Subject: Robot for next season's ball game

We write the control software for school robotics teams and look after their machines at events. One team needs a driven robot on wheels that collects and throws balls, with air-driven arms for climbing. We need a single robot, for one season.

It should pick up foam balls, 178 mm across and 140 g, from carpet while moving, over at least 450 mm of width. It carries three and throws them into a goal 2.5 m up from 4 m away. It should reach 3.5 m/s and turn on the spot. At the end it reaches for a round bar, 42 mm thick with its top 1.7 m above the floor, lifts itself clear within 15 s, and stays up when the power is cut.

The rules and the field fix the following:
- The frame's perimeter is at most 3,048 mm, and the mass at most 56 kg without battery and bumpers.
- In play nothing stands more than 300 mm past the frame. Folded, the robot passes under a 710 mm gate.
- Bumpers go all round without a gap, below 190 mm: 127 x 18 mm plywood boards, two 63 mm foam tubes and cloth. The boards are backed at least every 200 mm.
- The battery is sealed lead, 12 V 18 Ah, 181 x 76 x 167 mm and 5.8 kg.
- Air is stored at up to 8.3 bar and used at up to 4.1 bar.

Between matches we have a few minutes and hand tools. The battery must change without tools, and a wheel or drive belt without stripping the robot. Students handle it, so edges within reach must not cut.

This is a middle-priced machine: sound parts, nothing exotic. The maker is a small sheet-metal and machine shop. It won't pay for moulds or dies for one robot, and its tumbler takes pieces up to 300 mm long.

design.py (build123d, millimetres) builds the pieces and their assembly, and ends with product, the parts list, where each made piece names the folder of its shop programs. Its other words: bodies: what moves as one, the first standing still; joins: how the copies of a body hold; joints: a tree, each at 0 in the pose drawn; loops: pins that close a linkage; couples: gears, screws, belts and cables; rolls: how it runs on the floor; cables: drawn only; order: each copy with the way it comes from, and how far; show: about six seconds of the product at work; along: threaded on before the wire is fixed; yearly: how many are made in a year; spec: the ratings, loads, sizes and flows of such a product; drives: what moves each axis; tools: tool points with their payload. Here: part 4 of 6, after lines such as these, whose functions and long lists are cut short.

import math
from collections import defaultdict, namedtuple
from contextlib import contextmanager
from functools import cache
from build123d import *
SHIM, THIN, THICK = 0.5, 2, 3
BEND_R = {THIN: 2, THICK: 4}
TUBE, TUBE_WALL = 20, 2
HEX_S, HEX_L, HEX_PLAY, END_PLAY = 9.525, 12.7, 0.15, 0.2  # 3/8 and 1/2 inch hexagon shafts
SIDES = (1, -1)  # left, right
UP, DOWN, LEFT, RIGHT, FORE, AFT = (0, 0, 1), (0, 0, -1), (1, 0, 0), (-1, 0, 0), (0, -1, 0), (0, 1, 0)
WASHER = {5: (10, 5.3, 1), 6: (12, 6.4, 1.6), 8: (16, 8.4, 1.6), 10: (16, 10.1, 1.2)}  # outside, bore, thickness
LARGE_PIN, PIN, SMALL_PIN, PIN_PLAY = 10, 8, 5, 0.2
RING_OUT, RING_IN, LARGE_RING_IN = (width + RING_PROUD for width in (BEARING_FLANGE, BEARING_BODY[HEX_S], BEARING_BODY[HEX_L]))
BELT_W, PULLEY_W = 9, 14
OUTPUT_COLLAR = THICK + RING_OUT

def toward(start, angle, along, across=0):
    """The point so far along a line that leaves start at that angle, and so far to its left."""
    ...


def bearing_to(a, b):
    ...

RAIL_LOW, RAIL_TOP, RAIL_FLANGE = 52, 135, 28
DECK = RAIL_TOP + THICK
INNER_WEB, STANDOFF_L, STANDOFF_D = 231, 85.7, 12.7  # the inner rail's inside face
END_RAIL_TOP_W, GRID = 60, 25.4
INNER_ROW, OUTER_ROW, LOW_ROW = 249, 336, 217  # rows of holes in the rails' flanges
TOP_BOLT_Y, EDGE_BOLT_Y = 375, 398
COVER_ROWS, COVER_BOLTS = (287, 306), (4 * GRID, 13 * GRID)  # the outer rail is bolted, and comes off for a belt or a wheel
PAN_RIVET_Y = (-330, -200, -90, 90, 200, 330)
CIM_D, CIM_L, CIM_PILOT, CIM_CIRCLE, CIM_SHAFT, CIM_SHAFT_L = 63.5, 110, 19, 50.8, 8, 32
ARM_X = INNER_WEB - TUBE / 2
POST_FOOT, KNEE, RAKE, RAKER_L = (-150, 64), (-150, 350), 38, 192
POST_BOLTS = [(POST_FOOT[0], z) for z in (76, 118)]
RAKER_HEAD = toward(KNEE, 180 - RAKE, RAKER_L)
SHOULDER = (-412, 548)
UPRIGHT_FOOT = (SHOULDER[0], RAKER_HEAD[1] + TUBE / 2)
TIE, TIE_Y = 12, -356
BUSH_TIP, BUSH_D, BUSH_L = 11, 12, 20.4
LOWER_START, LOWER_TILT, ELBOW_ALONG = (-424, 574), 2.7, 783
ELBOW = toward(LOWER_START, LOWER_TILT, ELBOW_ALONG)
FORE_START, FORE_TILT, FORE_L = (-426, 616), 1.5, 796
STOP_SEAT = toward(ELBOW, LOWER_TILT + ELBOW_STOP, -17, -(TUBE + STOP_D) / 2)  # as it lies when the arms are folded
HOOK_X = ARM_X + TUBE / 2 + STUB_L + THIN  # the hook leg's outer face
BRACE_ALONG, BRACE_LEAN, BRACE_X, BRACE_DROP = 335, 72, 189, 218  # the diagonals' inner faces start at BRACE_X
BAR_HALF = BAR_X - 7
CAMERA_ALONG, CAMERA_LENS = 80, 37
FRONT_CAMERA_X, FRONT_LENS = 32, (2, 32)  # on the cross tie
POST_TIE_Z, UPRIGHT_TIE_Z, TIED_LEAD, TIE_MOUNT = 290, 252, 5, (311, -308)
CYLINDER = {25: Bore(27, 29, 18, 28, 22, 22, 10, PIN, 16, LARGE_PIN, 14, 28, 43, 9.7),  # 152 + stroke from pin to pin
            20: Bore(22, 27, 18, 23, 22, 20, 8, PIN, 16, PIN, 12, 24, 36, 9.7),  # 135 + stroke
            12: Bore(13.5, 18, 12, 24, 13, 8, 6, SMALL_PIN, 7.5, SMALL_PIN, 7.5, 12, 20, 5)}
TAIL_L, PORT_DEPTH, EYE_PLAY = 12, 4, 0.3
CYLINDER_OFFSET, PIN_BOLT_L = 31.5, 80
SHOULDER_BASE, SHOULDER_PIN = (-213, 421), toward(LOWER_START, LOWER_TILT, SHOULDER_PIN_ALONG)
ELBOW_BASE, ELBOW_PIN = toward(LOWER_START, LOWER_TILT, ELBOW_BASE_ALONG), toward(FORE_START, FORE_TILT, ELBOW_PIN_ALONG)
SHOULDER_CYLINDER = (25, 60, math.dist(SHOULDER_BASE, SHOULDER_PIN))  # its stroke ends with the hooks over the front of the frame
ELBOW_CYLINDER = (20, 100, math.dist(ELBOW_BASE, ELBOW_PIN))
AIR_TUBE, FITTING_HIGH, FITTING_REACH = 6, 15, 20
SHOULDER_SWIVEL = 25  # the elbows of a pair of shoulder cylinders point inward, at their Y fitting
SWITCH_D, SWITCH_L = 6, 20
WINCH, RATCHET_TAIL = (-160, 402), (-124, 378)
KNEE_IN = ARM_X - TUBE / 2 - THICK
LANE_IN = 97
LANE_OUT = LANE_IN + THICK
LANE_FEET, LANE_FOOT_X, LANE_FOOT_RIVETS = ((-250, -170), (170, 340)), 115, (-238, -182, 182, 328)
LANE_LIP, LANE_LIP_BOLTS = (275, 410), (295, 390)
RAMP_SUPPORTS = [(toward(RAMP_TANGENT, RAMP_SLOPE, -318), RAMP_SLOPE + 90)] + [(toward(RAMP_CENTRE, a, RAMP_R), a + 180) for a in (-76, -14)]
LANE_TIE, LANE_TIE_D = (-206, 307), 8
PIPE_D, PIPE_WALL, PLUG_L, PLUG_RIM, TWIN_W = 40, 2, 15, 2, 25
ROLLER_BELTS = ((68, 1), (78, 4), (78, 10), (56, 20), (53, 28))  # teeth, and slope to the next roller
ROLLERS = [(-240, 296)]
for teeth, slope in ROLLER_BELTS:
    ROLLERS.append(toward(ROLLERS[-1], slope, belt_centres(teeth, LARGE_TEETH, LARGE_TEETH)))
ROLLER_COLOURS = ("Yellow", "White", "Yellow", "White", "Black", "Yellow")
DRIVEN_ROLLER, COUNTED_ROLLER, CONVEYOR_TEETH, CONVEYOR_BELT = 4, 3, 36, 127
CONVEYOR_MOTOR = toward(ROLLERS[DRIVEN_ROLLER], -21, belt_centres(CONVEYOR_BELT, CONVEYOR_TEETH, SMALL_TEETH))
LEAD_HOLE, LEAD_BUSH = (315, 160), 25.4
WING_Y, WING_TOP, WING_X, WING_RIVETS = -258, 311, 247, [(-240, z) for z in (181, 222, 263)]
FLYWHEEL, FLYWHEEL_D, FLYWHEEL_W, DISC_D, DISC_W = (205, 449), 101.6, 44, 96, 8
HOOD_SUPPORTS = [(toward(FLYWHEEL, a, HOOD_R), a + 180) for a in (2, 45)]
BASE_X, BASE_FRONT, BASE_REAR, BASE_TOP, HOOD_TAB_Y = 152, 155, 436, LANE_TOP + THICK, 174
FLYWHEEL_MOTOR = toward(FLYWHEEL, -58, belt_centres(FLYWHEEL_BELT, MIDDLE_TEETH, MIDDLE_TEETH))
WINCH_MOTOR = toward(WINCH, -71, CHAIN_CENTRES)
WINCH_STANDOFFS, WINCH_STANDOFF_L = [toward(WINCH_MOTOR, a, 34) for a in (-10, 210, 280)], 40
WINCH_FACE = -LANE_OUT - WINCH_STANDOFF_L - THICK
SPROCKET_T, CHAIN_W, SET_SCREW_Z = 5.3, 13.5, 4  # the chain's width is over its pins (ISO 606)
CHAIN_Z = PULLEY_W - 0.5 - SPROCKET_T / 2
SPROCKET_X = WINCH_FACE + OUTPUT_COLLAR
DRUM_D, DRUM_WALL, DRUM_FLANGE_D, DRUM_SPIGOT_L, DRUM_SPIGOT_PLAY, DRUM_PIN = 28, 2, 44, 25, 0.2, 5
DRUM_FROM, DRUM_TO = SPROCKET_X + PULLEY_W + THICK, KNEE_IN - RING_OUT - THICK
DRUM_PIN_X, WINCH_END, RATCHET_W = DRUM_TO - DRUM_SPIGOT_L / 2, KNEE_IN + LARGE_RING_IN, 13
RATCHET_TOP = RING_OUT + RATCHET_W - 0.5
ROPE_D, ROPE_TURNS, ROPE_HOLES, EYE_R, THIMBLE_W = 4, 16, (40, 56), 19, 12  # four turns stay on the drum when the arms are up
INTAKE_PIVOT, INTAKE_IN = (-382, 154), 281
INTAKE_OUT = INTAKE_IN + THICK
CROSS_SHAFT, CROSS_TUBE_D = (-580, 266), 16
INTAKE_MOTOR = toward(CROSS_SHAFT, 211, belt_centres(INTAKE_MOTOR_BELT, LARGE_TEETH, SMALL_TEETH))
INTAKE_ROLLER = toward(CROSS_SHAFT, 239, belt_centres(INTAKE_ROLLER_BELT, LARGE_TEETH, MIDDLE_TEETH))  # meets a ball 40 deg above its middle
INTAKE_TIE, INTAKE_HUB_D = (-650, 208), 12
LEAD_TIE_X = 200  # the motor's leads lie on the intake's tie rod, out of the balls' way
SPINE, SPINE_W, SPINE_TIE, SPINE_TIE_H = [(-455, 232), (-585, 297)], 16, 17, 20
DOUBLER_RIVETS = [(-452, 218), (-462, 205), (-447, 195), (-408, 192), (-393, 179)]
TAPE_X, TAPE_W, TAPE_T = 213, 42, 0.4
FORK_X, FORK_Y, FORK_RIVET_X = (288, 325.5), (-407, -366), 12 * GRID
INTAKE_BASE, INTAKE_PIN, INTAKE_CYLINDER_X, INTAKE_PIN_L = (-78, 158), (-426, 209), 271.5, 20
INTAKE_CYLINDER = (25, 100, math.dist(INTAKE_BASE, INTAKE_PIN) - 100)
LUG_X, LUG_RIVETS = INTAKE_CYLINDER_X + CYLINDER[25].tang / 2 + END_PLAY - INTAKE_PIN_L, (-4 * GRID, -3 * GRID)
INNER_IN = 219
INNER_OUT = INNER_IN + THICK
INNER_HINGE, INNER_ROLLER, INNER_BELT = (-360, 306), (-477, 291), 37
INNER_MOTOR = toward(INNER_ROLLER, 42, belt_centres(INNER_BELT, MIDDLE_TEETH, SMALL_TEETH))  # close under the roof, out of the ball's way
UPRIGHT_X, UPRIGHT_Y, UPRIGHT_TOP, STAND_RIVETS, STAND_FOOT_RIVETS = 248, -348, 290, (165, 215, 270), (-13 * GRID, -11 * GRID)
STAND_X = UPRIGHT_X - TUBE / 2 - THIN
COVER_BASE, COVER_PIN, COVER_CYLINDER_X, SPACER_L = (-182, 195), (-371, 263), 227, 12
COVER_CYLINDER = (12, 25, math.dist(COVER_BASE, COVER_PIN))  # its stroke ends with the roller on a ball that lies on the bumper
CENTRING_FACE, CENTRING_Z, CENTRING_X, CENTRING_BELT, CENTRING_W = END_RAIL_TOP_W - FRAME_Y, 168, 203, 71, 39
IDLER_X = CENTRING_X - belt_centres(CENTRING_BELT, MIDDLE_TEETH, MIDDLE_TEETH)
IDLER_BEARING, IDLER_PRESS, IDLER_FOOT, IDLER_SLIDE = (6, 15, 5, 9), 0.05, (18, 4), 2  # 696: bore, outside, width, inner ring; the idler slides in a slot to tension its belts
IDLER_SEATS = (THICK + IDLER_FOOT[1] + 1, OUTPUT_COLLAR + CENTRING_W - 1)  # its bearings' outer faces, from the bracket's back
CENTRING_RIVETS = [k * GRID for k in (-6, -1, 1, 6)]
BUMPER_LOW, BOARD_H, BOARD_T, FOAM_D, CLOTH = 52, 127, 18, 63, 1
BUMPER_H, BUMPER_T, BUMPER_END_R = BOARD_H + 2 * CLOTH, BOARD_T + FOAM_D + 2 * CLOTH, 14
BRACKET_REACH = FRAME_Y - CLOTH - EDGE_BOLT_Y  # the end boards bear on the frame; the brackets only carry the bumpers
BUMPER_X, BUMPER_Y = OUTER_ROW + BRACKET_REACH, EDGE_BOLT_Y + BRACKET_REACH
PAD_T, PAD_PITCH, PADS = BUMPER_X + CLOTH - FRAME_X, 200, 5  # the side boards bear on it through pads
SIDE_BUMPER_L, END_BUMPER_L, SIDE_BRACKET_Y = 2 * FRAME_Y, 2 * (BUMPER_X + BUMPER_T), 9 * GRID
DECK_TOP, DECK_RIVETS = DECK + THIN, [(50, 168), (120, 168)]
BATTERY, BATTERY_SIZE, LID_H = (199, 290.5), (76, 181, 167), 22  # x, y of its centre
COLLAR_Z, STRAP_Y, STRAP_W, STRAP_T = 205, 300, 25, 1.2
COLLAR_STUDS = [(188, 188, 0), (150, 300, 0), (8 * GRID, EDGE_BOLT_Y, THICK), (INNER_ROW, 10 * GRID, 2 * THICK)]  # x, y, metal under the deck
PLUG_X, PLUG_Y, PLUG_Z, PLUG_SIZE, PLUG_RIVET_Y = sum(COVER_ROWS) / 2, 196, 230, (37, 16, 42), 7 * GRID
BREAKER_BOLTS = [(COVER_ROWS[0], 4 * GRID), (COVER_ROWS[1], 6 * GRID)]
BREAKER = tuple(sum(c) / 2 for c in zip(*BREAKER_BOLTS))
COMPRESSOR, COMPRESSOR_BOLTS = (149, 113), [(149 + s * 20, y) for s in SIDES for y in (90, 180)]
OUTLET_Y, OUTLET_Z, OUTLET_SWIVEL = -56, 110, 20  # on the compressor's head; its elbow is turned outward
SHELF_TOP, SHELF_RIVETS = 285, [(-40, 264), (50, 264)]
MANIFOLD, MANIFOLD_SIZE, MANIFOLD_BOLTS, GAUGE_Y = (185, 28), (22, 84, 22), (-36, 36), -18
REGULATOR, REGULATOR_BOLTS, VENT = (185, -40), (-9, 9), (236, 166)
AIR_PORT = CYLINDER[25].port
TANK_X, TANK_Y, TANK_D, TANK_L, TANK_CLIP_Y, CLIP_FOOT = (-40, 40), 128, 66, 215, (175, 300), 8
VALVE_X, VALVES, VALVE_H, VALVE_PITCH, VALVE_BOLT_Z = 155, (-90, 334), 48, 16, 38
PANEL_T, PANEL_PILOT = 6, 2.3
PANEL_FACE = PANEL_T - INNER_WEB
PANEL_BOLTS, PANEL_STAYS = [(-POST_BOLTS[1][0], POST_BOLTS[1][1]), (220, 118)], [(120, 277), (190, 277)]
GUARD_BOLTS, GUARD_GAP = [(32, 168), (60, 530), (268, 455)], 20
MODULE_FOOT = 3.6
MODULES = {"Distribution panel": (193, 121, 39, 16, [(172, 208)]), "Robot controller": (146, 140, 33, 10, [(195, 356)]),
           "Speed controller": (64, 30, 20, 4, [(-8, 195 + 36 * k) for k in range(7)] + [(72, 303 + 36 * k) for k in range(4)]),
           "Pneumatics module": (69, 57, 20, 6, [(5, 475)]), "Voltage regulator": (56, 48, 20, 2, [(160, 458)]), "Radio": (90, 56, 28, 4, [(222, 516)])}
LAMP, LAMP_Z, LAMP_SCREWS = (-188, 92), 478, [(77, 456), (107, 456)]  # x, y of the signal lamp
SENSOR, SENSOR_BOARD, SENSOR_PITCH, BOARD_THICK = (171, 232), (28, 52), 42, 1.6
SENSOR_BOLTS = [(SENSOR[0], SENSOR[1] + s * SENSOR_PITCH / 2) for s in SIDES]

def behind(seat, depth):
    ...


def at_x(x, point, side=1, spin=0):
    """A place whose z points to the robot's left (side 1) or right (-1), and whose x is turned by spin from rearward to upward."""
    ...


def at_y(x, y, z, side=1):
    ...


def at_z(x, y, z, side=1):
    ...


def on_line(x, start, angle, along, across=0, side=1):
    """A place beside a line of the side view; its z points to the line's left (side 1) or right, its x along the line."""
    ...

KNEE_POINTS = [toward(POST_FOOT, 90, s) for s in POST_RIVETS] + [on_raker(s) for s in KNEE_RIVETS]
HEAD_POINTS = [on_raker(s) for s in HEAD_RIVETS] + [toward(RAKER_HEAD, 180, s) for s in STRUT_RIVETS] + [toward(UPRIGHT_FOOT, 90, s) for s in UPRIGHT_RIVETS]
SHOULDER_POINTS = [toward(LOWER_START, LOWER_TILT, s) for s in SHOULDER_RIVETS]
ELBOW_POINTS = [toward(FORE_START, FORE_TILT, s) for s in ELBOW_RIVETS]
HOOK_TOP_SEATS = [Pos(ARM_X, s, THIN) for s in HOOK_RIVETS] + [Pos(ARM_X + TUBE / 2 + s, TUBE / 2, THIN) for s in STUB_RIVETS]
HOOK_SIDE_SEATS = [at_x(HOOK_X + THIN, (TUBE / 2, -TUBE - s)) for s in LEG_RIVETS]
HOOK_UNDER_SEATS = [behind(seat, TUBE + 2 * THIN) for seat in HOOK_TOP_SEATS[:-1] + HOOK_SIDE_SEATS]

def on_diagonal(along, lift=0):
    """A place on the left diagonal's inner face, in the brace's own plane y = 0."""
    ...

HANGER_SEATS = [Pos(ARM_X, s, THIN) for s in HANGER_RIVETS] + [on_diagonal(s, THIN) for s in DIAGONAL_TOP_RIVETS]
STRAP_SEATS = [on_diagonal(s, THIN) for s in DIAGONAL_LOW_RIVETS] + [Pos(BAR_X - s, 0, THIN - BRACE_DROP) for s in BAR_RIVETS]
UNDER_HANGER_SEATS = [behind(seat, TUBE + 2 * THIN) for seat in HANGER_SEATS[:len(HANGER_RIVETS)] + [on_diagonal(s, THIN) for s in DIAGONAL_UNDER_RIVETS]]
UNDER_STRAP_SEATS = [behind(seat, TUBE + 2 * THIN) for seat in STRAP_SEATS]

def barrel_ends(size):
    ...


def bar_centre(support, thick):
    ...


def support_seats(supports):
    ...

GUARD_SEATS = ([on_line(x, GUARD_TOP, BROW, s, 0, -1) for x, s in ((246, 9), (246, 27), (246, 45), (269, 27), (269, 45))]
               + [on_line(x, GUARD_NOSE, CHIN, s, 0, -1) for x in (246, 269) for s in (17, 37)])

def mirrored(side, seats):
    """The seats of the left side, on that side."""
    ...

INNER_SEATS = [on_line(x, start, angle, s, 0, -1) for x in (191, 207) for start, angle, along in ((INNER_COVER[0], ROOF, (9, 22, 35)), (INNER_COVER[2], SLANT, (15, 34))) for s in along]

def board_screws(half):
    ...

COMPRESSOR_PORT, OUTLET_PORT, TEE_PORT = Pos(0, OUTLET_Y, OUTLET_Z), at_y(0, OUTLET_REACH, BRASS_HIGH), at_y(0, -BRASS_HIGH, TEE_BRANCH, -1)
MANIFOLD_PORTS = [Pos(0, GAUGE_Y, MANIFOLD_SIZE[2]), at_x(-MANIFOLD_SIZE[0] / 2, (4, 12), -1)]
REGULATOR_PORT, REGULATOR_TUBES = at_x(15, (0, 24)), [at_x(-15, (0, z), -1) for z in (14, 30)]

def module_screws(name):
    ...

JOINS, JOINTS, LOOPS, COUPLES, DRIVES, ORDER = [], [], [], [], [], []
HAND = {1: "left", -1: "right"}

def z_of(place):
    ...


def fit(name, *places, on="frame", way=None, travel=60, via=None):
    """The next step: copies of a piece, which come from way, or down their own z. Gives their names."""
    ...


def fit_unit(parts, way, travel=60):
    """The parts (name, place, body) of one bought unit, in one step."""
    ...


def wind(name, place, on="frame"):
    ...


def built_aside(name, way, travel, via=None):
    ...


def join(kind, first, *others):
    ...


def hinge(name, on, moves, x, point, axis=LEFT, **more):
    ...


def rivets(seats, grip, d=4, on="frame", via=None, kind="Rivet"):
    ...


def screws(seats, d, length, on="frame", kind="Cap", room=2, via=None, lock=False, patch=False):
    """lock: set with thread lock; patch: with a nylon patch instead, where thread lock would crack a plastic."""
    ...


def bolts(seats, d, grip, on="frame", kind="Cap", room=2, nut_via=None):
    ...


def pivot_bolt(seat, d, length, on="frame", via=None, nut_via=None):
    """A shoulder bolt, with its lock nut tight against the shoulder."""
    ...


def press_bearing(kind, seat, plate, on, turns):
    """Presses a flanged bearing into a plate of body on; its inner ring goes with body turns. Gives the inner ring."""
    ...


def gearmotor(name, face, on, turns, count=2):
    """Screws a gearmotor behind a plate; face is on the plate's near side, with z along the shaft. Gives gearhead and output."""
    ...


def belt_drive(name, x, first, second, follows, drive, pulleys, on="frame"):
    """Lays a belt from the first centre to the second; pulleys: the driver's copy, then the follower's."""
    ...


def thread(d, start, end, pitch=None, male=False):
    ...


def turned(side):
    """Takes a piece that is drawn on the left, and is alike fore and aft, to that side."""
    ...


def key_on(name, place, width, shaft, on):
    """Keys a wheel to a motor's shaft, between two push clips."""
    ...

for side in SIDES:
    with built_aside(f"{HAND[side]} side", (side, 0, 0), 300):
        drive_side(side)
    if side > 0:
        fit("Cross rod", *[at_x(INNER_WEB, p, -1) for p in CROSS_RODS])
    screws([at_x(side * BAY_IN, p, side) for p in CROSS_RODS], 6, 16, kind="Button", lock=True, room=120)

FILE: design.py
bolts([at_z(s * x, end * TOP_BOLT_Y, DECK) for s in SIDES for end in SIDES for x in (INNER_ROW, OUTER_ROW)], 5, 2 * THICK)
for end in SIDES:
    for x, via in ((LOW_ROW, (0, -60 * end, 0)), (OUTER_ROW, None)):
        bolts([at_z(s * x, end * EDGE_BOLT_Y, RAIL_LOW - THICK, -1) for s in SIDES], 5, 2 * THICK, nut_via=via)
for name in ("Belly pan", "Front belly pan"):
    fit(name, Location(), way=DOWN)
rivets([at_z(s * LOW_ROW, y, RAIL_LOW - THIN, -1) for s in SIDES for y in PAN_RIVET_Y], THIN + THICK, 5)
left_cover, _ = fit("Wheel cover", turned(1), turned(-1))
join("glue", left_cover, *fit("Tie mount", Pos(*TIE_MOUNT, DECK)))
rivets([at_z(s * INNER_ROW, k * GRID, DECK) for s in SIDES for k in (-7, 13)] + [at_z(-INNER_ROW, COVER_BOLTS[0], DECK)], 2 * THICK, 5)
bolts([at_z(s * OUTER_ROW, end * y, DECK) for s in SIDES for end in SIDES for y in COVER_BOLTS if (s, end * y) != (1, COVER_BOLTS[0])], 5, 2 * THICK, kind="Button")

# ---------------------------------------------------------------- stands and arms
PORTS, SWITCH_LEADS = {}, {}


def swing(size, pivot, base, pin, way):
    """Whole degrees that a link turns while its cylinder opens (way 1) or closes (-1) by its stroke."""
    a, b, length = math.dist(pivot, base), math.dist(pivot, pin), math.dist(base, pin)
    corner = lambda c: math.degrees(math.acos((a * a + b * b - c * c) / (2 * a * b)))
    return int(abs(corner(length + way * size[1]) - corner(length)))


def port_thread(bore, z):
    cap, port = CYLINDER[bore].cap, CYLINDER[bore].port
    return [thread(port, (cap / 2 - 1.5, 0, z), (cap / 2 - 3.5 - PORT_DEPTH, 0, z), 0.907 if port > 5 else 0.8)]  # G1/8 or M5

def air_cylinder(kind, size, name, x, base, pin, on, moves, way, tubes=(-90, -90), ports=1, via=None, switch=None):
    """Sets a cylinder between a pin of body on and a pin of body moves. Its ports face up (1) or down; tubes: how its two fittings are turned.
    switch: the cable tie of a reed switch, which lies over the piston as it is drawn. Gives barrel and rod."""
    bore, stroke, closed = size
    cap, length = CYLINDER[bore].cap, CYLINDER[bore].cap_l
    angle, barrel, rod, opened = bearing_to(base, pin), f"{name} barrel", f"{name} rod", math.dist(base, pin) - closed
    axis = (0, *toward((0, 0), angle, 1))
    place = Plane((x, *base), x_dir=(0, *toward((0, 0), angle, 0, ports if abs(angle) < 90 else -ports)), z_dir=axis).location
    end = barrel_ends(size)[1]
    with built_aside(name, way, 25 if via else 40, via):
        names = fit_unit([(f"{kind} barrel", place, barrel), (f"{kind} rod", place * Pos(0, 0, opened), rod), (f"{kind} tail cap", place, barrel), (f"{kind} nose cap", place * Pos(0, 0, end), barrel)], way)
        seats = [place * at_x(cap / 2 - 1.5, (0, z), 1, turn) for z, turn in zip((TAIL_L + length / 2, end + length / 2), tubes)]
        fit("Elbow fitting" if bore > 12 else "Small elbow fitting", *seats, on=barrel, travel=8)
        if switch:
            piston, r = place * Pos(0, 0, barrel_ends(size)[0] + opened + CYLINDER[bore].piston_l / 2), CYLINDER[bore].barrel / 2
            reed, = fit("Reed switch", piston * Pos(r + SWITCH_D / 2, 0), on=barrel, way=z_of(seats[0]), travel=40)
            join("tie", wind(switch, piston, barrel), names[0], reed)
            SWITCH_LEADS[name] = barrel, piston * at_x(r + SWITCH_D, (0, 3 - SWITCH_L / 2))
    PORTS[name] = [(barrel, seat * at_x(FITTING_REACH, (0, FITTING_HIGH))) for seat in seats]
    hinge(f"{name} swing", on, barrel, x, base, range=[-30, 30])
    JOINTS.append({"name": f"{name} stroke", "type": "slide", "on": barrel, "moves": rod, "at": [x, *base], "axis": list(axis), "range": [-opened, stroke - opened]})
    LOOPS.append({"between": [rod, moves], "at": [x, *pin], "axis": list(LEFT)})
    return names[:2]


def gusset_pair(names, side, thick, points, on="frame", shim=None):
    """Rivets an outer and an inner plate to the two sides of an arm's or a stand's tubes."""
    plates = []
    for name, out in zip(names, (side, -side)):
        face = TUBE / 2
        for layer, t in [(shim, SHIM)] * bool(shim) + [(name, thick)]:
            plate, = fit(layer, at_x(side * ARM_X + out * (face + t / 2) - t / 2, (0, 0)), on=on, way=(out, 0, 0), travel=20)
            face += t
        plates.append(plate)
        rivets([at_x(side * ARM_X + out * face, p, out) for p in points], face - TUBE / 2 + TUBE_WALL, on=on)
    return plates


def stand(side):
    """Gives the inner knee plate."""
    x = side * ARM_X
    with built_aside(f"{HAND[side]} stand", UP, 120):
        fit("Post", on_line(x, POST_FOOT, 90, 0), way=UP)
        fit("Post plug", on_line(x, POST_FOOT, 90, 0), way=DOWN, travel=80)
        fit("Raker", on_line(x, KNEE, 180 - RAKE, 0), way=UP)
        knee = gusset_pair(("Outer knee plate", "Inner knee plate"), side, THICK, KNEE_POINTS)[1]
        fit("Strut", on_line(x, RAKER_HEAD, 180, 0), way=FORE)
        upright, = fit("Shoulder upright", on_line(x, UPRIGHT_FOOT, 90, 0), way=UP)
        gusset_pair(("Head plate", "Head plate"), side, THIN, HEAD_POINTS)
        join("press", upright, *fit("Pivot bush", at_x(x + BUSH_L / 2, SHOULDER, -1), travel=25))
        join("tie", knee, wind("Post cable tie", Pos(x, POST_FOOT[0], POST_TIE_Z) * turned(side)))
    bolts([at_x(side * (ARM_X - TUBE / 2), p, -side) for p in POST_BOLTS], 5, TUBE + THICK, room=12)
    return knee


FRONT_CAMERA = Pos(FRONT_CAMERA_X, TIE_Y, UPRIGHT_FOOT[1] + TIE)


def cross_tie():
    tube, = fit("Cross tie", Pos(-ARM_X - TUBE / 2, TIE_Y, UPRIGHT_FOOT[1] + TIE / 2), way=LEFT, travel=2 * ARM_X + 40)
    bolts([at_z(s * ARM_X, TIE_Y, UPRIGHT_FOOT[1] + TIE) for s in SIDES], 4, TIE + TUBE, room=20)
    camera, _ = fit_unit([("Front camera", FRONT_CAMERA, "frame"), ("Front camera lens", FRONT_CAMERA * at_y(0, *FRONT_LENS, -1), "frame")], UP)
    join("tie", wind("Camera cable tie", FRONT_CAMERA * at_x(0, (0, (THIN - TIE) / 2), 1, 180)), tube, camera)


def cylinder_pair(kind, size, side, base, pin, on, moves, spacers, swivel=0):
    """A cylinder on each side of an arm, on two common pins. A narrow eye has a washer outside it. swivel turns their elbows toward each other."""
    c = CYLINDER[size[0]]
    ends = ((base, on, c.tail_pin, c.tang), (pin, moves, c.eye_pin, c.eye_w))
    for out, where in ((-side, "inner"), (side, "outer")):
        for name, (point, body, _, wide) in zip(spacers, ends):
            fit(name, at_x(side * ARM_X + out * (CYLINDER_OFFSET - wide / 2 - EYE_PLAY), point, -out), on=body, way=(out, 0, 0), travel=15)
        by = air_cylinder(f"{kind} cylinder", size, f"{HAND[side]} {where} {kind.lower()} cylinder", side * ARM_X + out * CYLINDER_OFFSET, base, pin, on, moves, (out, 0, 0), (swivel * out - 90,) * 2)
    for point, body, d, wide in ends:
        if PIN_BOLT_L / 2 - CYLINDER_OFFSET - wide / 2 > WASHER[d][2]:
            fit(f"Washer M{d}", *[at_x(side * ARM_X + out * (PIN_BOLT_L / 2 - WASHER[d][2]), point, out) for out in SIDES], on=body, travel=15)
        pivot_bolt(at_x(side * (ARM_X + PIN_BOLT_L / 2), point, side), d, PIN_BOLT_L, body)
    return by


FOREARM = Pos(0, *toward(FORE_START, FORE_TILT, 0, TUBE / 2)) * Rot(FORE_TILT, 0, 0)
BRACE = FOREARM * Pos(0, BRACE_ALONG, 0)
THIMBLE = BRACE * at_x(0, (0, -BRACE_DROP - TUBE / 2))
SHOULDER_RANGE = swing(SHOULDER_CYLINDER, SHOULDER, SHOULDER_BASE, SHOULDER_PIN, 1)
ELBOW_RANGE = swing(ELBOW_CYLINDER, ELBOW, ELBOW_BASE, ELBOW_PIN, 1)


def arms():
    for side in SIDES:
        body = f"{HAND[side]} lower arm"
        with built_aside(body, UP, 60):
            arm, = fit("Lower arm", on_line(side * ARM_X, LOWER_START, LOWER_TILT, 0), on=body)
            gusset_pair(("Shoulder gusset", "Shoulder gusset"), side, THIN, SHOULDER_POINTS, body, "Shoulder shim")
            join("press", arm, *fit("Pivot bush", at_x(side * ARM_X + BUSH_L / 2, ELBOW, -1), on=body, travel=25))
            for s in (118, 232):
                place = on_line(side * ARM_X, LOWER_START, LOWER_TILT, s) * Rot(0, 90, 0) * Rot(0, 0, 90 * side)
                join("tie", arm, wind("Cable tie", place, body))
        pivot_bolt(at_x(side * (ARM_X + 12.5), SHOULDER, side), PIN, 25, body)
        hinge(f"{HAND[side]} shoulder", "frame", body, side * ARM_X, SHOULDER, range=[0, SHOULDER_RANGE], after={"elbow": 20})  # the hooks lift clear of the cylinders first
        by = cylinder_pair("Shoulder", SHOULDER_CYLINDER, side, SHOULDER_BASE, SHOULDER_PIN, "frame", body, ("Short pin spacer", "Large pin spacer"), SHOULDER_SWIVEL)
        if side > 0:
            shoulder_by = by

    with built_aside("forearms", UP, 300):
        bar, = fit("Brace bar", BRACE * Pos(-BAR_HALF, 0, -BRACE_DROP - TUBE / 2), on="forearms")
        thimble, = fit("Rope thimble", THIMBLE, on="forearms", travel=BAR_HALF + 20)
        join("glue", bar, thimble)
        join("linked", thimble, wind("Rope eye", THIMBLE, "forearms"))
        for side in SIDES:
            turn = BRACE * turned(side)
            fit("Brace strap", turn, on="forearms")
            fit("Brace diagonal", turn * on_diagonal(0, -TUBE / 2), on="forearms", way=(side, 0, 0))
            fit("Under strap", turn, on="forearms", way=DOWN)
            rivets([turn * seat for seat in STRAP_SEATS + UNDER_STRAP_SEATS], 4, on="forearms", kind="Stainless rivet")
            fit("Brace hanger", turn, on="forearms")
            fit("Forearm", on_line(side * ARM_X, FORE_START, FORE_TILT, 0), on="forearms", way=(side, 0, 0))
            fit("Under hanger", turn, on="forearms", way=(side, 0, -0.5))
            rivets([turn * seat for seat in HANGER_SEATS + UNDER_HANGER_SEATS], 4, on="forearms", kind="Stainless rivet")
            gusset_pair(("Elbow gusset", "Elbow gusset"), side, THIN, ELBOW_POINTS, "forearms", "Elbow shim")
            fit("Elbow stop", at_x(side * ARM_X - TUBE / 2 - SHIM, STOP_SEAT), on="forearms", way=AFT, travel=40)
            bolts([at_x(side * (ARM_X - TUBE / 2 - SHIM - THIN), STOP_SEAT, -side)], 5, TUBE + 2 * (SHIM + THIN), "forearms", "Button")
            stub, leg = mirrored(side, [Pos(ARM_X + TUBE / 2, TUBE / 2, -TUBE / 2), at_x(HOOK_X - TUBE / 2, (TUBE / 2, -TUBE), 1, -90)])
            fit("Hook stub", FOREARM * stub, on="forearms", way=(side, 0, 0))
            fit("Hook leg", FOREARM * leg, on="forearms")
            fit(f"{HAND[side].title()} hook", FOREARM, on="forearms")
            fit(f"{HAND[side].title()} hook knee", FOREARM, on="forearms", way=(-side, 0, -1))
            rivets([FOREARM * seat for seat in mirrored(side, HOOK_TOP_SEATS + HOOK_SIDE_SEATS + HOOK_UNDER_SEATS)], 4, on="forearms")
        fit("Camera", CAMERA, on="forearms")
        fit("Camera screw", behind(CAMERA, TUBE_WALL), on="forearms", travel=TUBE + 12)
    for side in SIDES:
        pivot_bolt(at_x(side * (ARM_X + 12.5), ELBOW, side), PIN, 25, "forearms")
        by = cylinder_pair("Elbow", ELBOW_CYLINDER, side, ELBOW_BASE, ELBOW_PIN, f"{HAND[side]} lower arm", "forearms", ("Long pin spacer", "Pin spacer"))
        if side > 0:
            elbow_by = by
    hinge("elbow", "left lower arm", "forearms", ARM_X, ELBOW, RIGHT, range=[0, ELBOW_RANGE])
    LOOPS.append({"between": ["right lower arm", "forearms"], "at": [-ARM_X, *ELBOW], "axis": list(LEFT)})
    # The brace ties both arms together, so four cylinders work each axis, of which "by" names one. Rated holds near the folded pose,
    # where the load is greatest; at the far ends they give 39 and 8 N m against 16 and 5
    DRIVES.append({"joint": "left shoulder", "by": shoulder_by, "rated": 44, "peak": 49, "speed": 45})
    DRIVES.append({"joint": "elbow", "by": elbow_by, "rated": 16, "peak": 28, "speed": 90})


CAMERA = BRACE * at_y(-on_diagonal(CAMERA_ALONG, -TUBE / 2).position.X, -TUBE / 2, on_diagonal(CAMERA_ALONG, -TUBE / 2).position.Z, -1)

# ---------------------------------------------------------------- lane, conveyor, shooter and winch

def shaft_through(name, outer_face, centre, on, pulley=None, side=1, screw="Shaft screw", near_screw=None):
    """Slides a shaft through its stack, sets a pulley on its end on that side, and screws both ends. Gives the pulley."""
    end = outer_face + RING_OUT
    fit(name, at_x(-side * end, centre, side), on=on, travel=2 * end + 30)
    names = fit(pulley, at_x(side * end, centre, side), on=on, travel=20) if pulley else [None]
    fit(screw, at_x(-side * end, centre, -side), on=on, travel=14)
    fit(near_screw or screw, at_x(side * (end + PULLEY_W * bool(pulley)), centre, side), on=on, travel=14)
    return names[0]


def output_pulley(name, face, on):
    pulley, = fit(name, face * Pos(0, 0, OUTPUT_COLLAR), on=on, travel=45)
    return pulley


def end_screw(face, on, length=PULLEY_W):
    fit("Shaft screw", face * Pos(0, 0, OUTPUT_COLLAR + length), on=on, travel=14)


def roller(name, pipe_name, left_end, left_x, right_x, centre, on, way, grip=None):
    """Glues a pipe between two ends, tapes it for grip, and brings it between its bearings. Gives the left end."""
    with built_aside(name, way, 80):
        tube, = fit(pipe_name, at_x(right_x + PLUG_RIM, centre), on=on)
        ends = fit(left_end, at_x(left_x, centre, -1), on=on, way=LEFT) + fit("Roller plug", at_x(right_x, centre), on=on, way=RIGHT)
        if grip:
            join("glue", tube, wind(grip, at_x(right_x + PLUG_RIM, centre), on))
    join("glue", tube, *ends)
    return ends[0]


def lay_on_bars(name, supports, thick, way):
    for support in supports:
        fit("Lane bar", at_x(-LANE_IN, bar_centre(support, thick), 1, support[1]), way=(0, *toward((0, 0), support[1], 1)), travel=20)
    screws([at_x(s * LANE_OUT, bar_centre(support, thick), s) for s in SIDES for support in supports], 5, 12, kind="Button", lock=True)
    fit(name, Location(), way=way, travel=40)
    screws(support_seats(supports), 4, 10, kind="Button", patch=True)


def conveyor():
    """Gives the flywheel motor's pulley."""
    plates = {side: fit(f"{HAND[side].title()} lane side", Location(), way=(side, 0, 0))[0] for side in SIDES}
    join("snap", plates[-1], *fit("Lead bush", at_x(-LANE_OUT, LEAD_HOLE, -1), travel=12))
    lay_on_bars("Ramp", RAMP_SUPPORTS, THIN, (0, -0.7, 0.7))
    fit("Lane tie", at_x(-LANE_IN, LANE_TIE), way=UP)
    screws([at_x(s * LANE_OUT, LANE_TIE, s) for s in SIDES], 4, 10, kind="Button", lock=True)
    inside, twins = LANE_OUT - RING_IN, []
    bodies = [f"conveyor roller {k + 1}" for k in range(len(ROLLERS))]
    for k, (centre, body, colour) in enumerate(zip(ROLLERS, bodies, ROLLER_COLOURS)):
        for side in SIDES:
            press_bearing("Small bearing", at_x(side * LANE_OUT, centre, side), plates[side], "frame", body)
        twins.append(roller(body, f"{colour} conveyor pipe", "Roller pulley", inside, -inside, centre, body, UP))
        if k == DRIVEN_ROLLER:
            large = shaft_through("Driven conveyor shaft", LANE_OUT, centre, body, "Conveyor pulley")
        else:
            shaft_through("Conveyor shaft", LANE_OUT, centre, body, near_screw="Magnet screw" if k == COUNTED_ROLLER else None)
        hinge(body, "frame", body, 0, centre)
    for k, (teeth, _) in enumerate(ROLLER_BELTS):
        drive, follows = (k + 1, k) if k < DRIVEN_ROLLER else (k, k + 1)
        belt_drive(f"Roller belt {teeth}", inside - 8 - (TWIN_W - 14) * (k % 2 == 0), ROLLERS[k], ROLLERS[k + 1], bodies[follows], bodies[drive], (twins[drive], twins[follows]))
    join("glue", plates[1], *fit("Roller encoder", at_x(LANE_OUT, ROLLERS[COUNTED_ROLLER])))
    face = at_x(LANE_IN, CONVEYOR_MOTOR)
    by = gearmotor("Conveyor", face, "frame", "conveyor motor")
    small = output_pulley("Small pulley", face, "conveyor motor")
    end_screw(face, "conveyor motor")
    hinge("conveyor motor", "frame", "conveyor motor", LANE_IN, CONVEYOR_MOTOR)
    belt_drive("Conveyor belt", LANE_OUT + RING_OUT + PULLEY_W / 2, ROLLERS[DRIVEN_ROLLER], CONVEYOR_MOTOR, "conveyor motor", bodies[DRIVEN_ROLLER], (large, small))
    DRIVES.append({"joint": bodies[DRIVEN_ROLLER], "by": by, "rated": 2.2, "peak": 10, "speed": 3600})

    face = at_x(-LANE_IN, FLYWHEEL_MOTOR, -1)
    by = fit_unit([("Flywheel motor", face, "frame"), ("Flywheel motor shaft", face, "flywheel motor")], LEFT, 40)
    screws([face * Pos(s * CIM_CIRCLE / 2, 0, THICK) for s in SIDES], 5, 12, kind="Button", lock=True)
    driver = key_on("Motor pulley", face * Pos(0, 0, OUTPUT_COLLAR), PULLEY_W, by[1], "flywheel motor")
    hinge("flywheel motor", "frame", "flywheel motor", -LANE_IN, FLYWHEEL_MOTOR)
    DRIVES.append({"joint": "flywheel", "by": by, "rated": 0.7, "peak": 2.4, "speed": 34000})
    for side in SIDES:
        fit(f"{HAND[side].title()} wing", Location(), way=FORE)
        rivets([at_x(side * (LANE_OUT + THICK), p, side) for p in WING_RIVETS], 2 * THICK)
    return driver


def shooter(driver):
    inside = LANE_OUT - LARGE_RING_IN
    fit("Shooter base", Location())
    with built_aside("hood", UP, 100):
        for side in SIDES:
            plate, = fit(f"{HAND[side].title()} hood side", Location(), way=(side, 0, 0))
            press_bearing("Large bearing", at_x(side * LANE_OUT, FLYWHEEL, side), plate, "frame", "flywheel")
        lay_on_bars("Hood", HOOD_SUPPORTS, THICK, FORE)
        for name, x in (("Inertia disc", -inside), ("Short flywheel spacer", DISC_W - inside), ("Maroon flywheel", -FLYWHEEL_W), ("Yellow flywheel", 0), ("Long flywheel spacer", FLYWHEEL_W)):
            fit(name, at_x(x, FLYWHEEL), on="flywheel", way=FORE, travel=120)
        follower = shaft_through("Flywheel shaft", LANE_OUT, FLYWHEEL, "flywheel", "Flywheel pulley", -1, "Large shaft screw")
    bolts([at_z(s * LANE_FOOT_X, y, BASE_TOP + THICK) for s in SIDES for y in LANE_LIP_BOLTS], 5, 3 * THICK)
    bolts([at_z(s * LANE_FOOT_X, HOOD_TAB_Y, BASE_TOP + THICK) for s in SIDES], 5, 2 * THICK)
    hinge("flywheel", "frame", "flywheel", 0, FLYWHEEL)
    belt_drive("Flywheel belt", -LANE_OUT - RING_OUT - PULLEY_W / 2, FLYWHEEL, FLYWHEEL_MOTOR, "flywheel motor", "flywheel", (follower, driver))


def winch_motor():
    face = at_x(WINCH_FACE, WINCH_MOTOR)
    with built_aside("winch motor", RIGHT, 60):
        fit("Winch motor plate", at_x(WINCH_FACE, (0, 0)))
        by = gearmotor("Winch", face, "frame", "winch motor", 4)
        sprocket = output_pulley("Small sprocket", face, "winch motor")
        end_screw(face, "winch motor")
        fit("Winch standoff", *[at_x(WINCH_FACE + THICK, p) for p in WINCH_STANDOFFS])
        screws([at_x(WINCH_FACE, p, -1) for p in WINCH_STANDOFFS], 5, 12, kind="Button", lock=True)
    screws([at_x(-LANE_IN, p) for p in WINCH_STANDOFFS], 5, 12, kind="Button", lock=True)
    hinge("winch motor", "frame", "winch motor", WINCH_FACE, WINCH_MOTOR)
    # Its controller limits it to 45 A, or 1 kN of rope pull, and stops it by the encoder. The brake is the ratchet, which holds one way only
    DRIVES.append({"joint": "winch", "by": by, "rated": 9.5, "peak": 16, "speed": 1250, "brake": True})
    return sprocket


RATCHET = at_x(-KNEE_IN, WINCH, 1, bearing_to(WINCH, RATCHET_TAIL))


def winch(knees, small):
    """The solenoid lifts the ratchet's pawl while the winch pays out; without power the pawl holds the robot up. The end screws clamp the stack between the bearings' flanges."""
    for side in SIDES:
        press_bearing("Large bearing", at_x(side * KNEE_IN, WINCH, -side), knees[side], "frame", "winch")
    fit_unit([("Ratchet case", RATCHET, "frame"), ("Ratchet ring", at_x(-KNEE_IN, WINCH), "winch")], LEFT)
    bolts([at_x(RATCHET_TOP - KNEE_IN, RATCHET_TAIL)], 5, RATCHET_TOP + THICK)
    fit("Winch spacer", at_x(RING_OUT + RATCHET_W - KNEE_IN, WINCH), on="winch")
    place = at_x(SPROCKET_X, WINCH)
    large, = fit("Large sprocket", place, on="winch", way=UP)
    with built_aside("winch drum", UP, 80):
        drum, = fit("Winch drum", at_x(DRUM_FROM, WINCH), on="winch")
        fit("Drum hub", at_x(DRUM_TO - DRUM_SPIGOT_L, WINCH), at_x(DRUM_FROM + DRUM_SPIGOT_L, WINCH, -1), on="winch")
    fit("Winch shaft", at_x(-WINCH_END, WINCH), on="winch", travel=2 * KNEE_IN + 40)
    join("press", drum, *fit("Drum pin", at_z(DRUM_PIN_X, WINCH[0], WINCH[1] - DRUM_D / 2), on="winch", travel=DRUM_D + 5))
    fit("Large shaft screw", *[at_x(s * WINCH_END, WINCH, s) for s in SIDES], on="winch", travel=35)
    fit("Set screw M5x8", place * at_y(0, HEX_L / 2 + 8, SET_SCREW_Z), on="winch", travel=12)
    join("linked", drum, wind("Rope coil", at_x(-ROPE_TURNS * ROPE_D / 2, WINCH), "winch"))
    hinge("winch", "frame", "winch", 0, WINCH)
    belt_drive("Winch chain", SPROCKET_X + CHAIN_Z, WINCH, WINCH_MOTOR, "winch motor", "winch", (large, small))


def paid_out(shoulder, elbow):
    """Degrees that the winch turns while the arms go from folded to that pose."""
    stowed = point = (THIMBLE.position.Y, THIMBLE.position.Z)
    for pivot, angle in ((ELBOW, -elbow), (SHOULDER, shoulder)):
        point = toward(pivot, bearing_to(pivot, point) + angle, math.dist(pivot, point))
    return round(math.degrees((math.dist(WINCH, point) - math.dist(WINCH, stowed)) / ((DRUM_D + ROPE_D) / 2)))

# ---------------------------------------------------------------- intake, inner roller and centring belts
INTAKE_RANGE = swing(INTAKE_CYLINDER, INTAKE_PIVOT, INTAKE_BASE, INTAKE_PIN, -1)
COVER_RANGE = swing(COVER_CYLINDER, INNER_HINGE, COVER_BASE, COVER_PIN, 1)


def centring_idler(post, body):
    """A screw clamps the feet, the inner rings and their spacer to the bracket, as a stiff stub axle. Gives the pulley."""
    near, far = post * at_z(0, 0, IDLER_SEATS[0], -1), post * Pos(0, 0, IDLER_SEATS[1])
    wide, top, washer = IDLER_BEARING[2], IDLER_SEATS[1] + IDLER_FOOT[1] + 1, WASHER[6][2]
    fit("Idler foot", near, way=FORE)
    with built_aside(body, FORE, 45):
        pulley = output_pulley("Centring idler", post, body)
        for seat in (near, far):
            place = seat * Pos(0, 0, -wide)
            join("press", pulley, fit_unit([("Idler bearing outer ring", place, body), ("Idler bearing inner ring", place, "frame")], z_of(seat), 12)[0])
            if seat is near:
                fit("Idler spacer", behind(near, wide))
    fit("Idler foot", far)
    screws([post * Pos(0, 0, top)], 6, 60)
    fit("Washer M6", behind(post, 0), travel=15)
    fit("Lock nut M6", behind(post, washer), travel=15)
    return pulley


def centring_belts():
    with built_aside("centring belts", FORE, 200):
        fit("Centring bracket", Location())
        for side in SIDES:
            body, idler = f"{HAND[side]} centring pulley", f"{HAND[side]} centring idler"
            face, post = at_y(side * CENTRING_X, CENTRING_FACE, CENTRING_Z, -1), at_y(side * IDLER_X, CENTRING_FACE, CENTRING_Z, -1)
            by = gearmotor("Centring", face, "frame", body)
            pulleys = [output_pulley("Centring pulley", face, body), centring_idler(post, idler)]
            end_screw(face, body, CENTRING_W)
            for name, x in ((body, CENTRING_X), (idler, IDLER_X)):
                hinge(name, "frame", name, side * x, (CENTRING_FACE, CENTRING_Z), FORE)
            for z in (PULLEY_W / 2, CENTRING_W - PULLEY_W / 2):
                belt = wind("Centring belt", face * Pos(0, 0, OUTPUT_COLLAR + z) * turned(-side))
                COUPLES.append({"follows": idler, "drive": body, "between": pulleys, "belt": belt})
            DRIVES.append({"joint": body, "by": by, "rated": 1.2, "peak": 6, "speed": 6000})
    rivets([at_z(x, -TOP_BOLT_Y, DECK + THICK) for x in CENTRING_RIVETS], 2 * THICK, 5)


def roller_drive(name, by, inside, outside, motor, shaft, belt, follower, turns, on, ratings):
    """Belts the gearmotor inside a left end plate to the pulley of a shaft."""
    face = at_x(inside, motor)
    driver = output_pulley("Small pulley", face, name)
    end_screw(face, name)
    hinge(name, on, name, inside, motor)
    belt_drive(belt, outside + RING_OUT + PULLEY_W / 2, shaft, motor, name, turns, (follower, driver), on)
    DRIVES.append({"joint": turns, "by": by, **ratings})


def inner_roller():
    on, body, inside = "inner cover", "inner roller", INNER_OUT - RING_IN
    for side in SIDES:
        with built_aside(f"{HAND[side]} cover stand", UP, 60):
            fit(f"{HAND[side].title()} cover stand", Location())
            upright, = fit("Cover upright", on_line(side * UPRIGHT_X, (UPRIGHT_Y, DECK), 90, 0), way=(side, 0, 0))
            rivets([at_x(side * STAND_X, (UPRIGHT_Y, z), -side) for z in STAND_RIVETS], THIN + TUBE_WALL)
            join("tie", upright, wind("Upright cable tie", Pos(side * (UPRIGHT_X - THIN / 2), UPRIGHT_Y, UPRIGHT_TIE_Z) * turned(side)))
        rivets([at_z(side * INNER_ROW, y, DECK + THIN) for y in STAND_FOOT_RIVETS], THIN + 2 * THICK, 5)
    with built_aside(on, FORE, 120):
        fit("Inner cover", Location(), on=on)
        for side in SIDES:
            plate, = fit(f"{HAND[side].title()} inner plate", Location(), on=on, way=(side, 0, 0))
            rivets(mirrored(side, INNER_SEATS), THIN + THICK, on=on)
            press_bearing("Small bearing", at_x(side * INNER_OUT, INNER_ROLLER, side), plate, on, body)
        by = gearmotor("Roller", at_x(INNER_IN, INNER_MOTOR), on, "inner motor")
        roller(body, "Inner pipe", "Roller plug", inside, -inside, INNER_ROLLER, body, DOWN, "Inner grip")
        end = INNER_OUT + RING_OUT
        fit("Inner shaft", at_x(-end - PULLEY_W, INNER_ROLLER), on=body, travel=2 * end + 50)
        pulley, = fit("Middle pulley", at_x(end, INNER_ROLLER), on=body)
        fit("End wheel", at_x(-end, INNER_ROLLER, -1), on=body)
        fit("Shaft screw", *[at_x(s * (end + PULLEY_W), INNER_ROLLER, s) for s in SIDES], on=body)
        hinge(on, "frame", on, INNER_IN, INNER_HINGE, RIGHT, range=[0, COVER_RANGE])
        hinge(body, on, body, 0, INNER_ROLLER)
        roller_drive("inner motor", by, INNER_IN, INNER_OUT, INNER_MOTOR, INNER_ROLLER, "Inner belt", pulley, body, on, {"rated": 0.8, "peak": 3.8, "speed": 11000})
    for side in SIDES:
        fit("Pin spacer", at_x(side * (INNER_OUT + 0.6), INNER_HINGE, side), way=UP)
        pivot_bolt(at_x(side * (STAND_X + THIN + 0.5), INNER_HINGE, side), PIN, 20, nut_via=(0, 40, 0))
        fit("Small pin spacer", at_x(side * (KNEE_IN + THICK), COVER_BASE, side), way=FORE, travel=20)
        fit("Washer M5", at_x(side * INNER_OUT, COVER_PIN, side), on=on, way=DOWN, travel=20)
        by = air_cylinder("Cover cylinder", COVER_CYLINDER, f"{HAND[side]} cover cylinder", side * COVER_CYLINDER_X, COVER_BASE, COVER_PIN, "frame", on, DOWN, (-90 - 45 * side,) * 2, -1, (0, -250, 0),
                          "Cover switch tie" if side < 0 else None)
        pivot_bolt(at_x(side * (COVER_CYLINDER_X + 4), COVER_BASE, side), SMALL_PIN, 23, nut_via=(-20 * side, -25, 0))
        pivot_bolt(at_x(side * (COVER_CYLINDER_X + 4), COVER_PIN, side), SMALL_PIN, 12, on)
    DRIVES.append({"joint": on, "by": by, "rated": 2.7, "peak": 4, "speed": 90})  # two cylinders; "by" names one of them

def intake():
    """To gather balls, air holds the intake down and the inner cover open. The roller squeezes a ball against the bumper and rolls it up, to the inner roller.
    Reed switches let the intake fold only while that cover is shut, and the cover open only while the intake is down."""
    on, shaft, body, inside = "intake", "intake cross shaft", "intake roller", INTAKE_OUT - RING_IN
    for side in SIDES:
        fit(f"{HAND[side].title()} intake fork", Location())
        rivets([at_z(side * FORK_RIVET_X, -y, DECK + THIN) for y in (TOP_BOLT_Y, EDGE_BOLT_Y)], THIN + THICK, 5)
        fit(f"{HAND[side].title()} cylinder lug", Location())
        rivets([at_z(side * INNER_ROW, y, DECK + THIN) for y in LUG_RIVETS], THIN + 2 * THICK, 5)
    with built_aside(on, UP, 120):
        cover, = fit("Intake cover", Location(), on=on)
        for side in SIDES:
            plate, = fit(f"{HAND[side].title()} intake plate", Location(), on=on, way=(side, 0, 0))
            rivets(mirrored(side, GUARD_SEATS), THIN + THICK, on=on)
            fit("Intake doubler", at_x(side * (INTAKE_IN - THIN / 2) - THIN / 2, (0, 0)), on=on, way=(-side, 0, 0), travel=20)
            rivets([at_x(side * INTAKE_OUT, p, side) for p in DOUBLER_RIVETS], THIN + THICK, on=on)
            if side > 0:  # holds the motor's leads to the plate
                place = on_line(INTAKE_OUT + (TIED_LEAD - SPINE_W) / 2, SPINE[0], bearing_to(*SPINE), SPINE_TIE, SPINE_TIE_H / 2 - BEND_R[THICK] - THICK, -1)
                join("tie", plate, wind("Intake cable tie", place * Rot(0, -90, 0), on))
            join("press", plate, *fit("Intake hub", at_x(side * INTAKE_IN, INTAKE_PIVOT, side), on=on))
            for centre, turns in ((CROSS_SHAFT, shaft), (INTAKE_ROLLER, body)):
                press_bearing("Small bearing", at_x(side * INTAKE_OUT, centre, side), plate, on, turns)
            join("glue", cover, wind("Tape band", Pos(side * TAPE_X, 0, 0), on))
        by = gearmotor("Roller", at_x(INTAKE_IN, INTAKE_MOTOR), on, "intake motor")
        rod, = fit("Intake tie", at_x(-INTAKE_IN, INTAKE_TIE), on=on, way=AFT, travel=25)
        screws([at_x(s * INTAKE_OUT, INTAKE_TIE, s) for s in SIDES], 5, 12, on, lock=True)
        join("tie", rod, wind("Lead cable tie", at_x(LEAD_TIE_X, toward(INTAKE_TIE, 90, TIED_LEAD / 2), 1, 180), on))
        small, = fit("Middle pulley", at_x(-inside, INTAKE_ROLLER), on=body, way=DOWN)
        roller(body, "Intake pipe", "Roller plug", inside, PULLEY_W - inside, INTAKE_ROLLER, body, DOWN, "Intake grip")
        shaft_through("Intake shaft", INTAKE_OUT, INTAKE_ROLLER, body)
        large, = fit("Large pulley", at_x(-inside, CROSS_SHAFT), on=shaft, way=LEFT)
        fit("Cross tube", at_x(PULLEY_W - inside, CROSS_SHAFT), on=shaft, way=(0, 0.6, -0.8), travel=100)
        outer = shaft_through("Cross shaft", INTAKE_OUT, CROSS_SHAFT, shaft, "Large pulley")
        hinge(on, "frame", on, INTAKE_IN, INTAKE_PIVOT, RIGHT, range=[0, INTAKE_RANGE])
        for name, centre in ((shaft, CROSS_SHAFT), (body, INTAKE_ROLLER)):
            hinge(name, on, name, 0, centre)
        belt_drive("Intake roller belt", PULLEY_W / 2 - inside, CROSS_SHAFT, INTAKE_ROLLER, body, shaft, (large, small), on)
        roller_drive("intake motor", by, INTAKE_IN, INTAKE_OUT, INTAKE_MOTOR, CROSS_SHAFT, "Intake motor belt", outer, shaft, on, {"rated": 1, "peak": 4.8, "speed": 9000})
    for side in SIDES:
        pivot_bolt(at_x(side * (FORK_X[1] + 0.2), INTAKE_PIVOT, side), PIN, 45)
        fit("Washer M8", at_x(side * (LUG_X + THIN), INTAKE_BASE, side), way=UP)
        by = air_cylinder("Intake cylinder", INTAKE_CYLINDER, f"{HAND[side]} intake cylinder", side * INTAKE_CYLINDER_X, INTAKE_BASE, INTAKE_PIN, "frame", on, UP, (90 + 90 * side,) * 2,
                          switch="Intake switch tie" if side < 0 else None)
        pivot_bolt(at_x(side * (LUG_X + INTAKE_PIN_L), INTAKE_BASE, side), PIN, INTAKE_PIN_L, nut_via=(0, 0, 25))
        pivot_bolt(at_x(side * (INTAKE_OUT + END_PLAY - INTAKE_PIN_L), INTAKE_PIN, -side), LARGE_PIN, INTAKE_PIN_L, on, via=(0, -100, 0))
    DRIVES.append({"joint": on, "by": by, "rated": 16, "peak": 23, "speed": 90})  # two cylinders, pulling; "by" names one of them

# ---------------------------------------------------------------- air supply, power, electronics and bumpers

def port(seat):
    return thread(AIR_PORT, seat.position, (seat * Pos(0, 0, -8)).position, 0.907)


AIR_STUD = [thread(AIR_PORT, (0, 0, 0), (0, 0, -6), 0.907, True)]


def tanks():
    for x in TANK_X:
        clips = fit("Tank clip", *[Pos(x, y, RAIL_LOW) for y in TANK_CLIP_Y])
        bolts([at_z(x, y, RAIL_LOW + 4) for y in TANK_CLIP_Y], 4, 4 + THIN, kind="Button")
        join("snap", *fit("Air tank", at_y(x, TANK_Y, RAIL_LOW + CLIP_FOOT + TANK_D / 2), way=UP, travel=100), *clips)


def air_shelf():
    block, regulator = Pos(*MANIFOLD, SHELF_TOP), Pos(*REGULATOR, SHELF_TOP)
    with built_aside("air shelf", LEFT, 60):
        fit("Air shelf", Location())
        fit("Valve block", at_x(VALVE_X, VALVES))
        bolts([at_x(VALVE_X + 5, (VALVES[0], VALVES[1] + s * VALVE_BOLT_Z)) for s in SIDES], 4, 5 + THIN, room=45)
        fit("Air manifold", block)
        fit("Regulator", regulator)
        screws([behind(block * Pos(0, y), THIN) for y in MANIFOLD_BOLTS] + [behind(regulator * Pos(x, 0), THIN) for x in REGULATOR_BOLTS], 4, 8, patch=True)
        for seat in (block * MANIFOLD_PORTS[0], regulator * REGULATOR_PORT):
            join("glue", *fit_unit([("Gauge case", seat, "frame"), ("Gauge dial", seat, "frame")], z_of(seat), 10))  # comes closed by its maker
        fit("Pressure switch", block * MANIFOLD_PORTS[1], travel=10)
    rivets([at_x(LANE_OUT + THIN, p) for p in SHELF_RIVETS], THIN + THICK)


OUTLET_ELBOW = Pos(*COMPRESSOR, DECK_TOP) * COMPRESSOR_PORT * Rot(0, 0, -OUTLET_SWIVEL)
RELIEF_TEE = OUTLET_ELBOW * OUTLET_PORT


def relief_valve():
    fit("Outlet elbow", OUTLET_ELBOW, travel=8, via=(0, 50, 0))
    fit("Relief tee", RELIEF_TEE, travel=10)
    fit("Relief valve", RELIEF_TEE * TEE_PORT, travel=10)


def battery_deck():
    """Gives the deck."""
    with built_aside("battery deck", UP, 30):
        deck, = fit("Battery deck", Location())
        fit("Compressor", Pos(*COMPRESSOR, DECK_TOP))
        bolts([at_z(x, y, DECK_TOP + 4) for x, y in COMPRESSOR_BOLTS], 4, 4 + THIN, room=50)
    rivets([at_x(LANE_IN, p, -1) for p in DECK_RIVETS], THIN + THICK)
    rivets([at_z(INNER_ROW, COVER_BOLTS[0], DECK_TOP)], THIN + 2 * THICK, 5)
    bolts([at_z(OUTER_ROW, COVER_BOLTS[0], DECK_TOP)], 5, THIN + 2 * THICK, kind="Button")
    rivets([at_z(5 * GRID, EDGE_BOLT_Y, DECK_TOP)], THIN + THICK, 5)
    fit("Main breaker", Pos(*BREAKER, DECK_TOP))
    for (x, y), via in zip(BREAKER_BOLTS, ((0, 35, 0), None)):
        bolts([at_z(x, y, DECK_TOP + 5)], 5, 5 + THIN + THICK, room=25, nut_via=via)
    fit("Plug bracket", Location())
    rivets([at_z(x, PLUG_RIVET_Y, DECK_TOP + THIN) for x in COVER_ROWS], 2 * THIN + THICK, 5)
    join("glue", deck, *fit("Vent cock", Pos(*VENT, DECK_TOP)))
    fit("Collar post", *[Pos(x, y, DECK_TOP) for x, y, _ in COLLAR_STUDS])
    fit("Battery collar", Pos(0, 0, COLLAR_Z))
    for x, y, under in COLLAR_STUDS:
        bolts([at_z(x, y, COLLAR_Z + THICK)], 5, COLLAR_Z + THICK - DECK + under, nut_via=(160 - x, 270 - y, 0) if x < INNER_WEB else None)
    return deck


def battery(deck):
    plug = Pos(PLUG_X, PLUG_Y - PLUG_SIZE[1] / 2, PLUG_Z)
    fit_unit([("Battery socket", plug * Rot(0, 180, 0), "frame"), ("Battery plug", plug, "frame")], UP)
    bolts([at_y(PLUG_X, PLUG_Y - PLUG_SIZE[1], PLUG_Z - 22, -1)], 4, PLUG_SIZE[1] + THIN)
    place = Pos(*BATTERY, DECK_TOP)
    case, _ = fit_unit([("Battery case", place, "frame"), ("Battery lid", place, "frame")], UP, 75)
    join("rests", deck, case)
    join("tie", case, wind("Battery strap", Pos(BATTERY[0], STRAP_Y, DECK_TOP)))


SENSOR_PLACE = at_x(-LANE_OUT - SPACER_L - BOARD_THICK, SENSOR)


def ball_sensor():
    fit("Small pin spacer", *[at_x(-LANE_OUT, p, -1) for p in SENSOR_BOLTS])
    fit("Ball sensor board", SENSOR_PLACE, way=RIGHT)
    bolts([at_x(-LANE_IN, p) for p in SENSOR_BOLTS], 4, THICK + SPACER_L + BOARD_THICK, kind="Button")


def electronics():
    with built_aside("electronics", UP, 55, (-300, 0, 0)):
        fit("Electronics panel", at_x(-INNER_WEB, (0, 0)))
        for name, (*_, centres) in MODULES.items():
            fit(name, *[at_x(PANEL_FACE, p) for p in centres])
            fit("Tapping screw 2.9x9.5", *[at_x(PANEL_FACE + MODULE_FOOT, p) for p in module_screws(name)])
        fit("Lamp bracket", Location(), way=LEFT)
        bolts([at_x(-INNER_WEB, p, -1) for p in LAMP_SCREWS], 4, THIN + PANEL_T, kind="Button")
        place = Pos(*LAMP, LAMP_Z)
        join("glue", *fit_unit([("Signal lamp base", place, "frame"), ("Signal lamp lens", place, "frame")], UP))  # the lens comes screwed on
        fit("Signal lamp nut", behind(place, THIN), travel=24)
        fit("Panel stay", *[at_x(PANEL_FACE, p) for p in PANEL_STAYS])
        screws([at_x(-INNER_WEB, p, -1) for p in PANEL_STAYS], 5, 16, kind="Button", patch=True)
        fit("Guard spacer", *[at_x(-INNER_WEB, p, -1) for p in GUARD_BOLTS])
        fit("Clear guard", at_x(-INNER_WEB - GUARD_GAP - THIN, (0, 0)), way=RIGHT)
        bolts([at_x(-INNER_WEB - GUARD_GAP - THIN, p, -1) for p in GUARD_BOLTS], 5, THIN + GUARD_GAP + PANEL_T, kind="Button")
    bolts([at_x(PANEL_FACE, p) for p in PANEL_BOLTS], 5, PANEL_T + THICK, room=45)
    screws([at_x(-LANE_IN, p) for p in PANEL_STAYS], 5, 12, kind="Button", room=2 * LANE_OUT, lock=True)


def bumpers(kind, distance, half, turns, pads=0):
    for turn in turns:
        place = Rot(0, 0, turn) * Pos(0, distance, BUMPER_LOW)
        out = z_of(place * at_y(0, 0, 0))
        with built_aside(f"bumper at {turn}", out, 150):
            board, = fit(f"{kind} bumper board", place)
            for s in SIDES:
                join("glue", board, *fit(f"{kind} bumper foam", place * Pos(0, CLOTH + BOARD_T + FOAM_D / 2, BUMPER_H / 2 + s * (BOARD_H - FOAM_D) / 2), way=out))
            join("glue", board, *fit(f"{kind} bumper cloth", place, way=out, travel=100))  # stapled to the board's edges
            join("glue", board, *fit("Bumper pad", *[place * Pos((k - (pads - 1) / 2) * PAD_PITCH, 0) for k in range(pads)], way=z_of(place * at_y(0, 0, 0, -1))))
            fit("Bumper bracket", *[place * Pos(s * half, 0, DECK - BUMPER_LOW) for s in SIDES])
            fit("Tapping screw 4.2x16", *[place * seat * Pos(0, 0, THIN - CLOTH) for seat in board_screws(half)])
        screws([place * Pos(s * half, -BRACKET_REACH, DECK + THIN - BUMPER_LOW) for s in SIDES], 5, 12, lock=True)

# ---------------------------------------------------------------- the robot goes together on its chassis
tanks()
with built_aside("lane", UP, 400):
    shooter(conveyor())
    winch_sprocket = winch_motor()
    ball_sensor()
rivets([at_z(s * LANE_FOOT_X, y, RAIL_LOW - THIN, -1) for s in SIDES for y in LANE_FOOT_RIVETS], THIN + THICK)
deck = battery_deck()
air_shelf()
relief_valve()
electronics()
winch({side: stand(side) for side in SIDES}, winch_sprocket)
cross_tie()
inner_roller()
centring_belts()
bumpers("End", BUMPER_Y, INNER_ROW, (0, 180))
intake()
bumpers("Side", BUMPER_X, SIDE_BRACKET_Y, (-90, 90), PADS)
arms()
battery(deck)
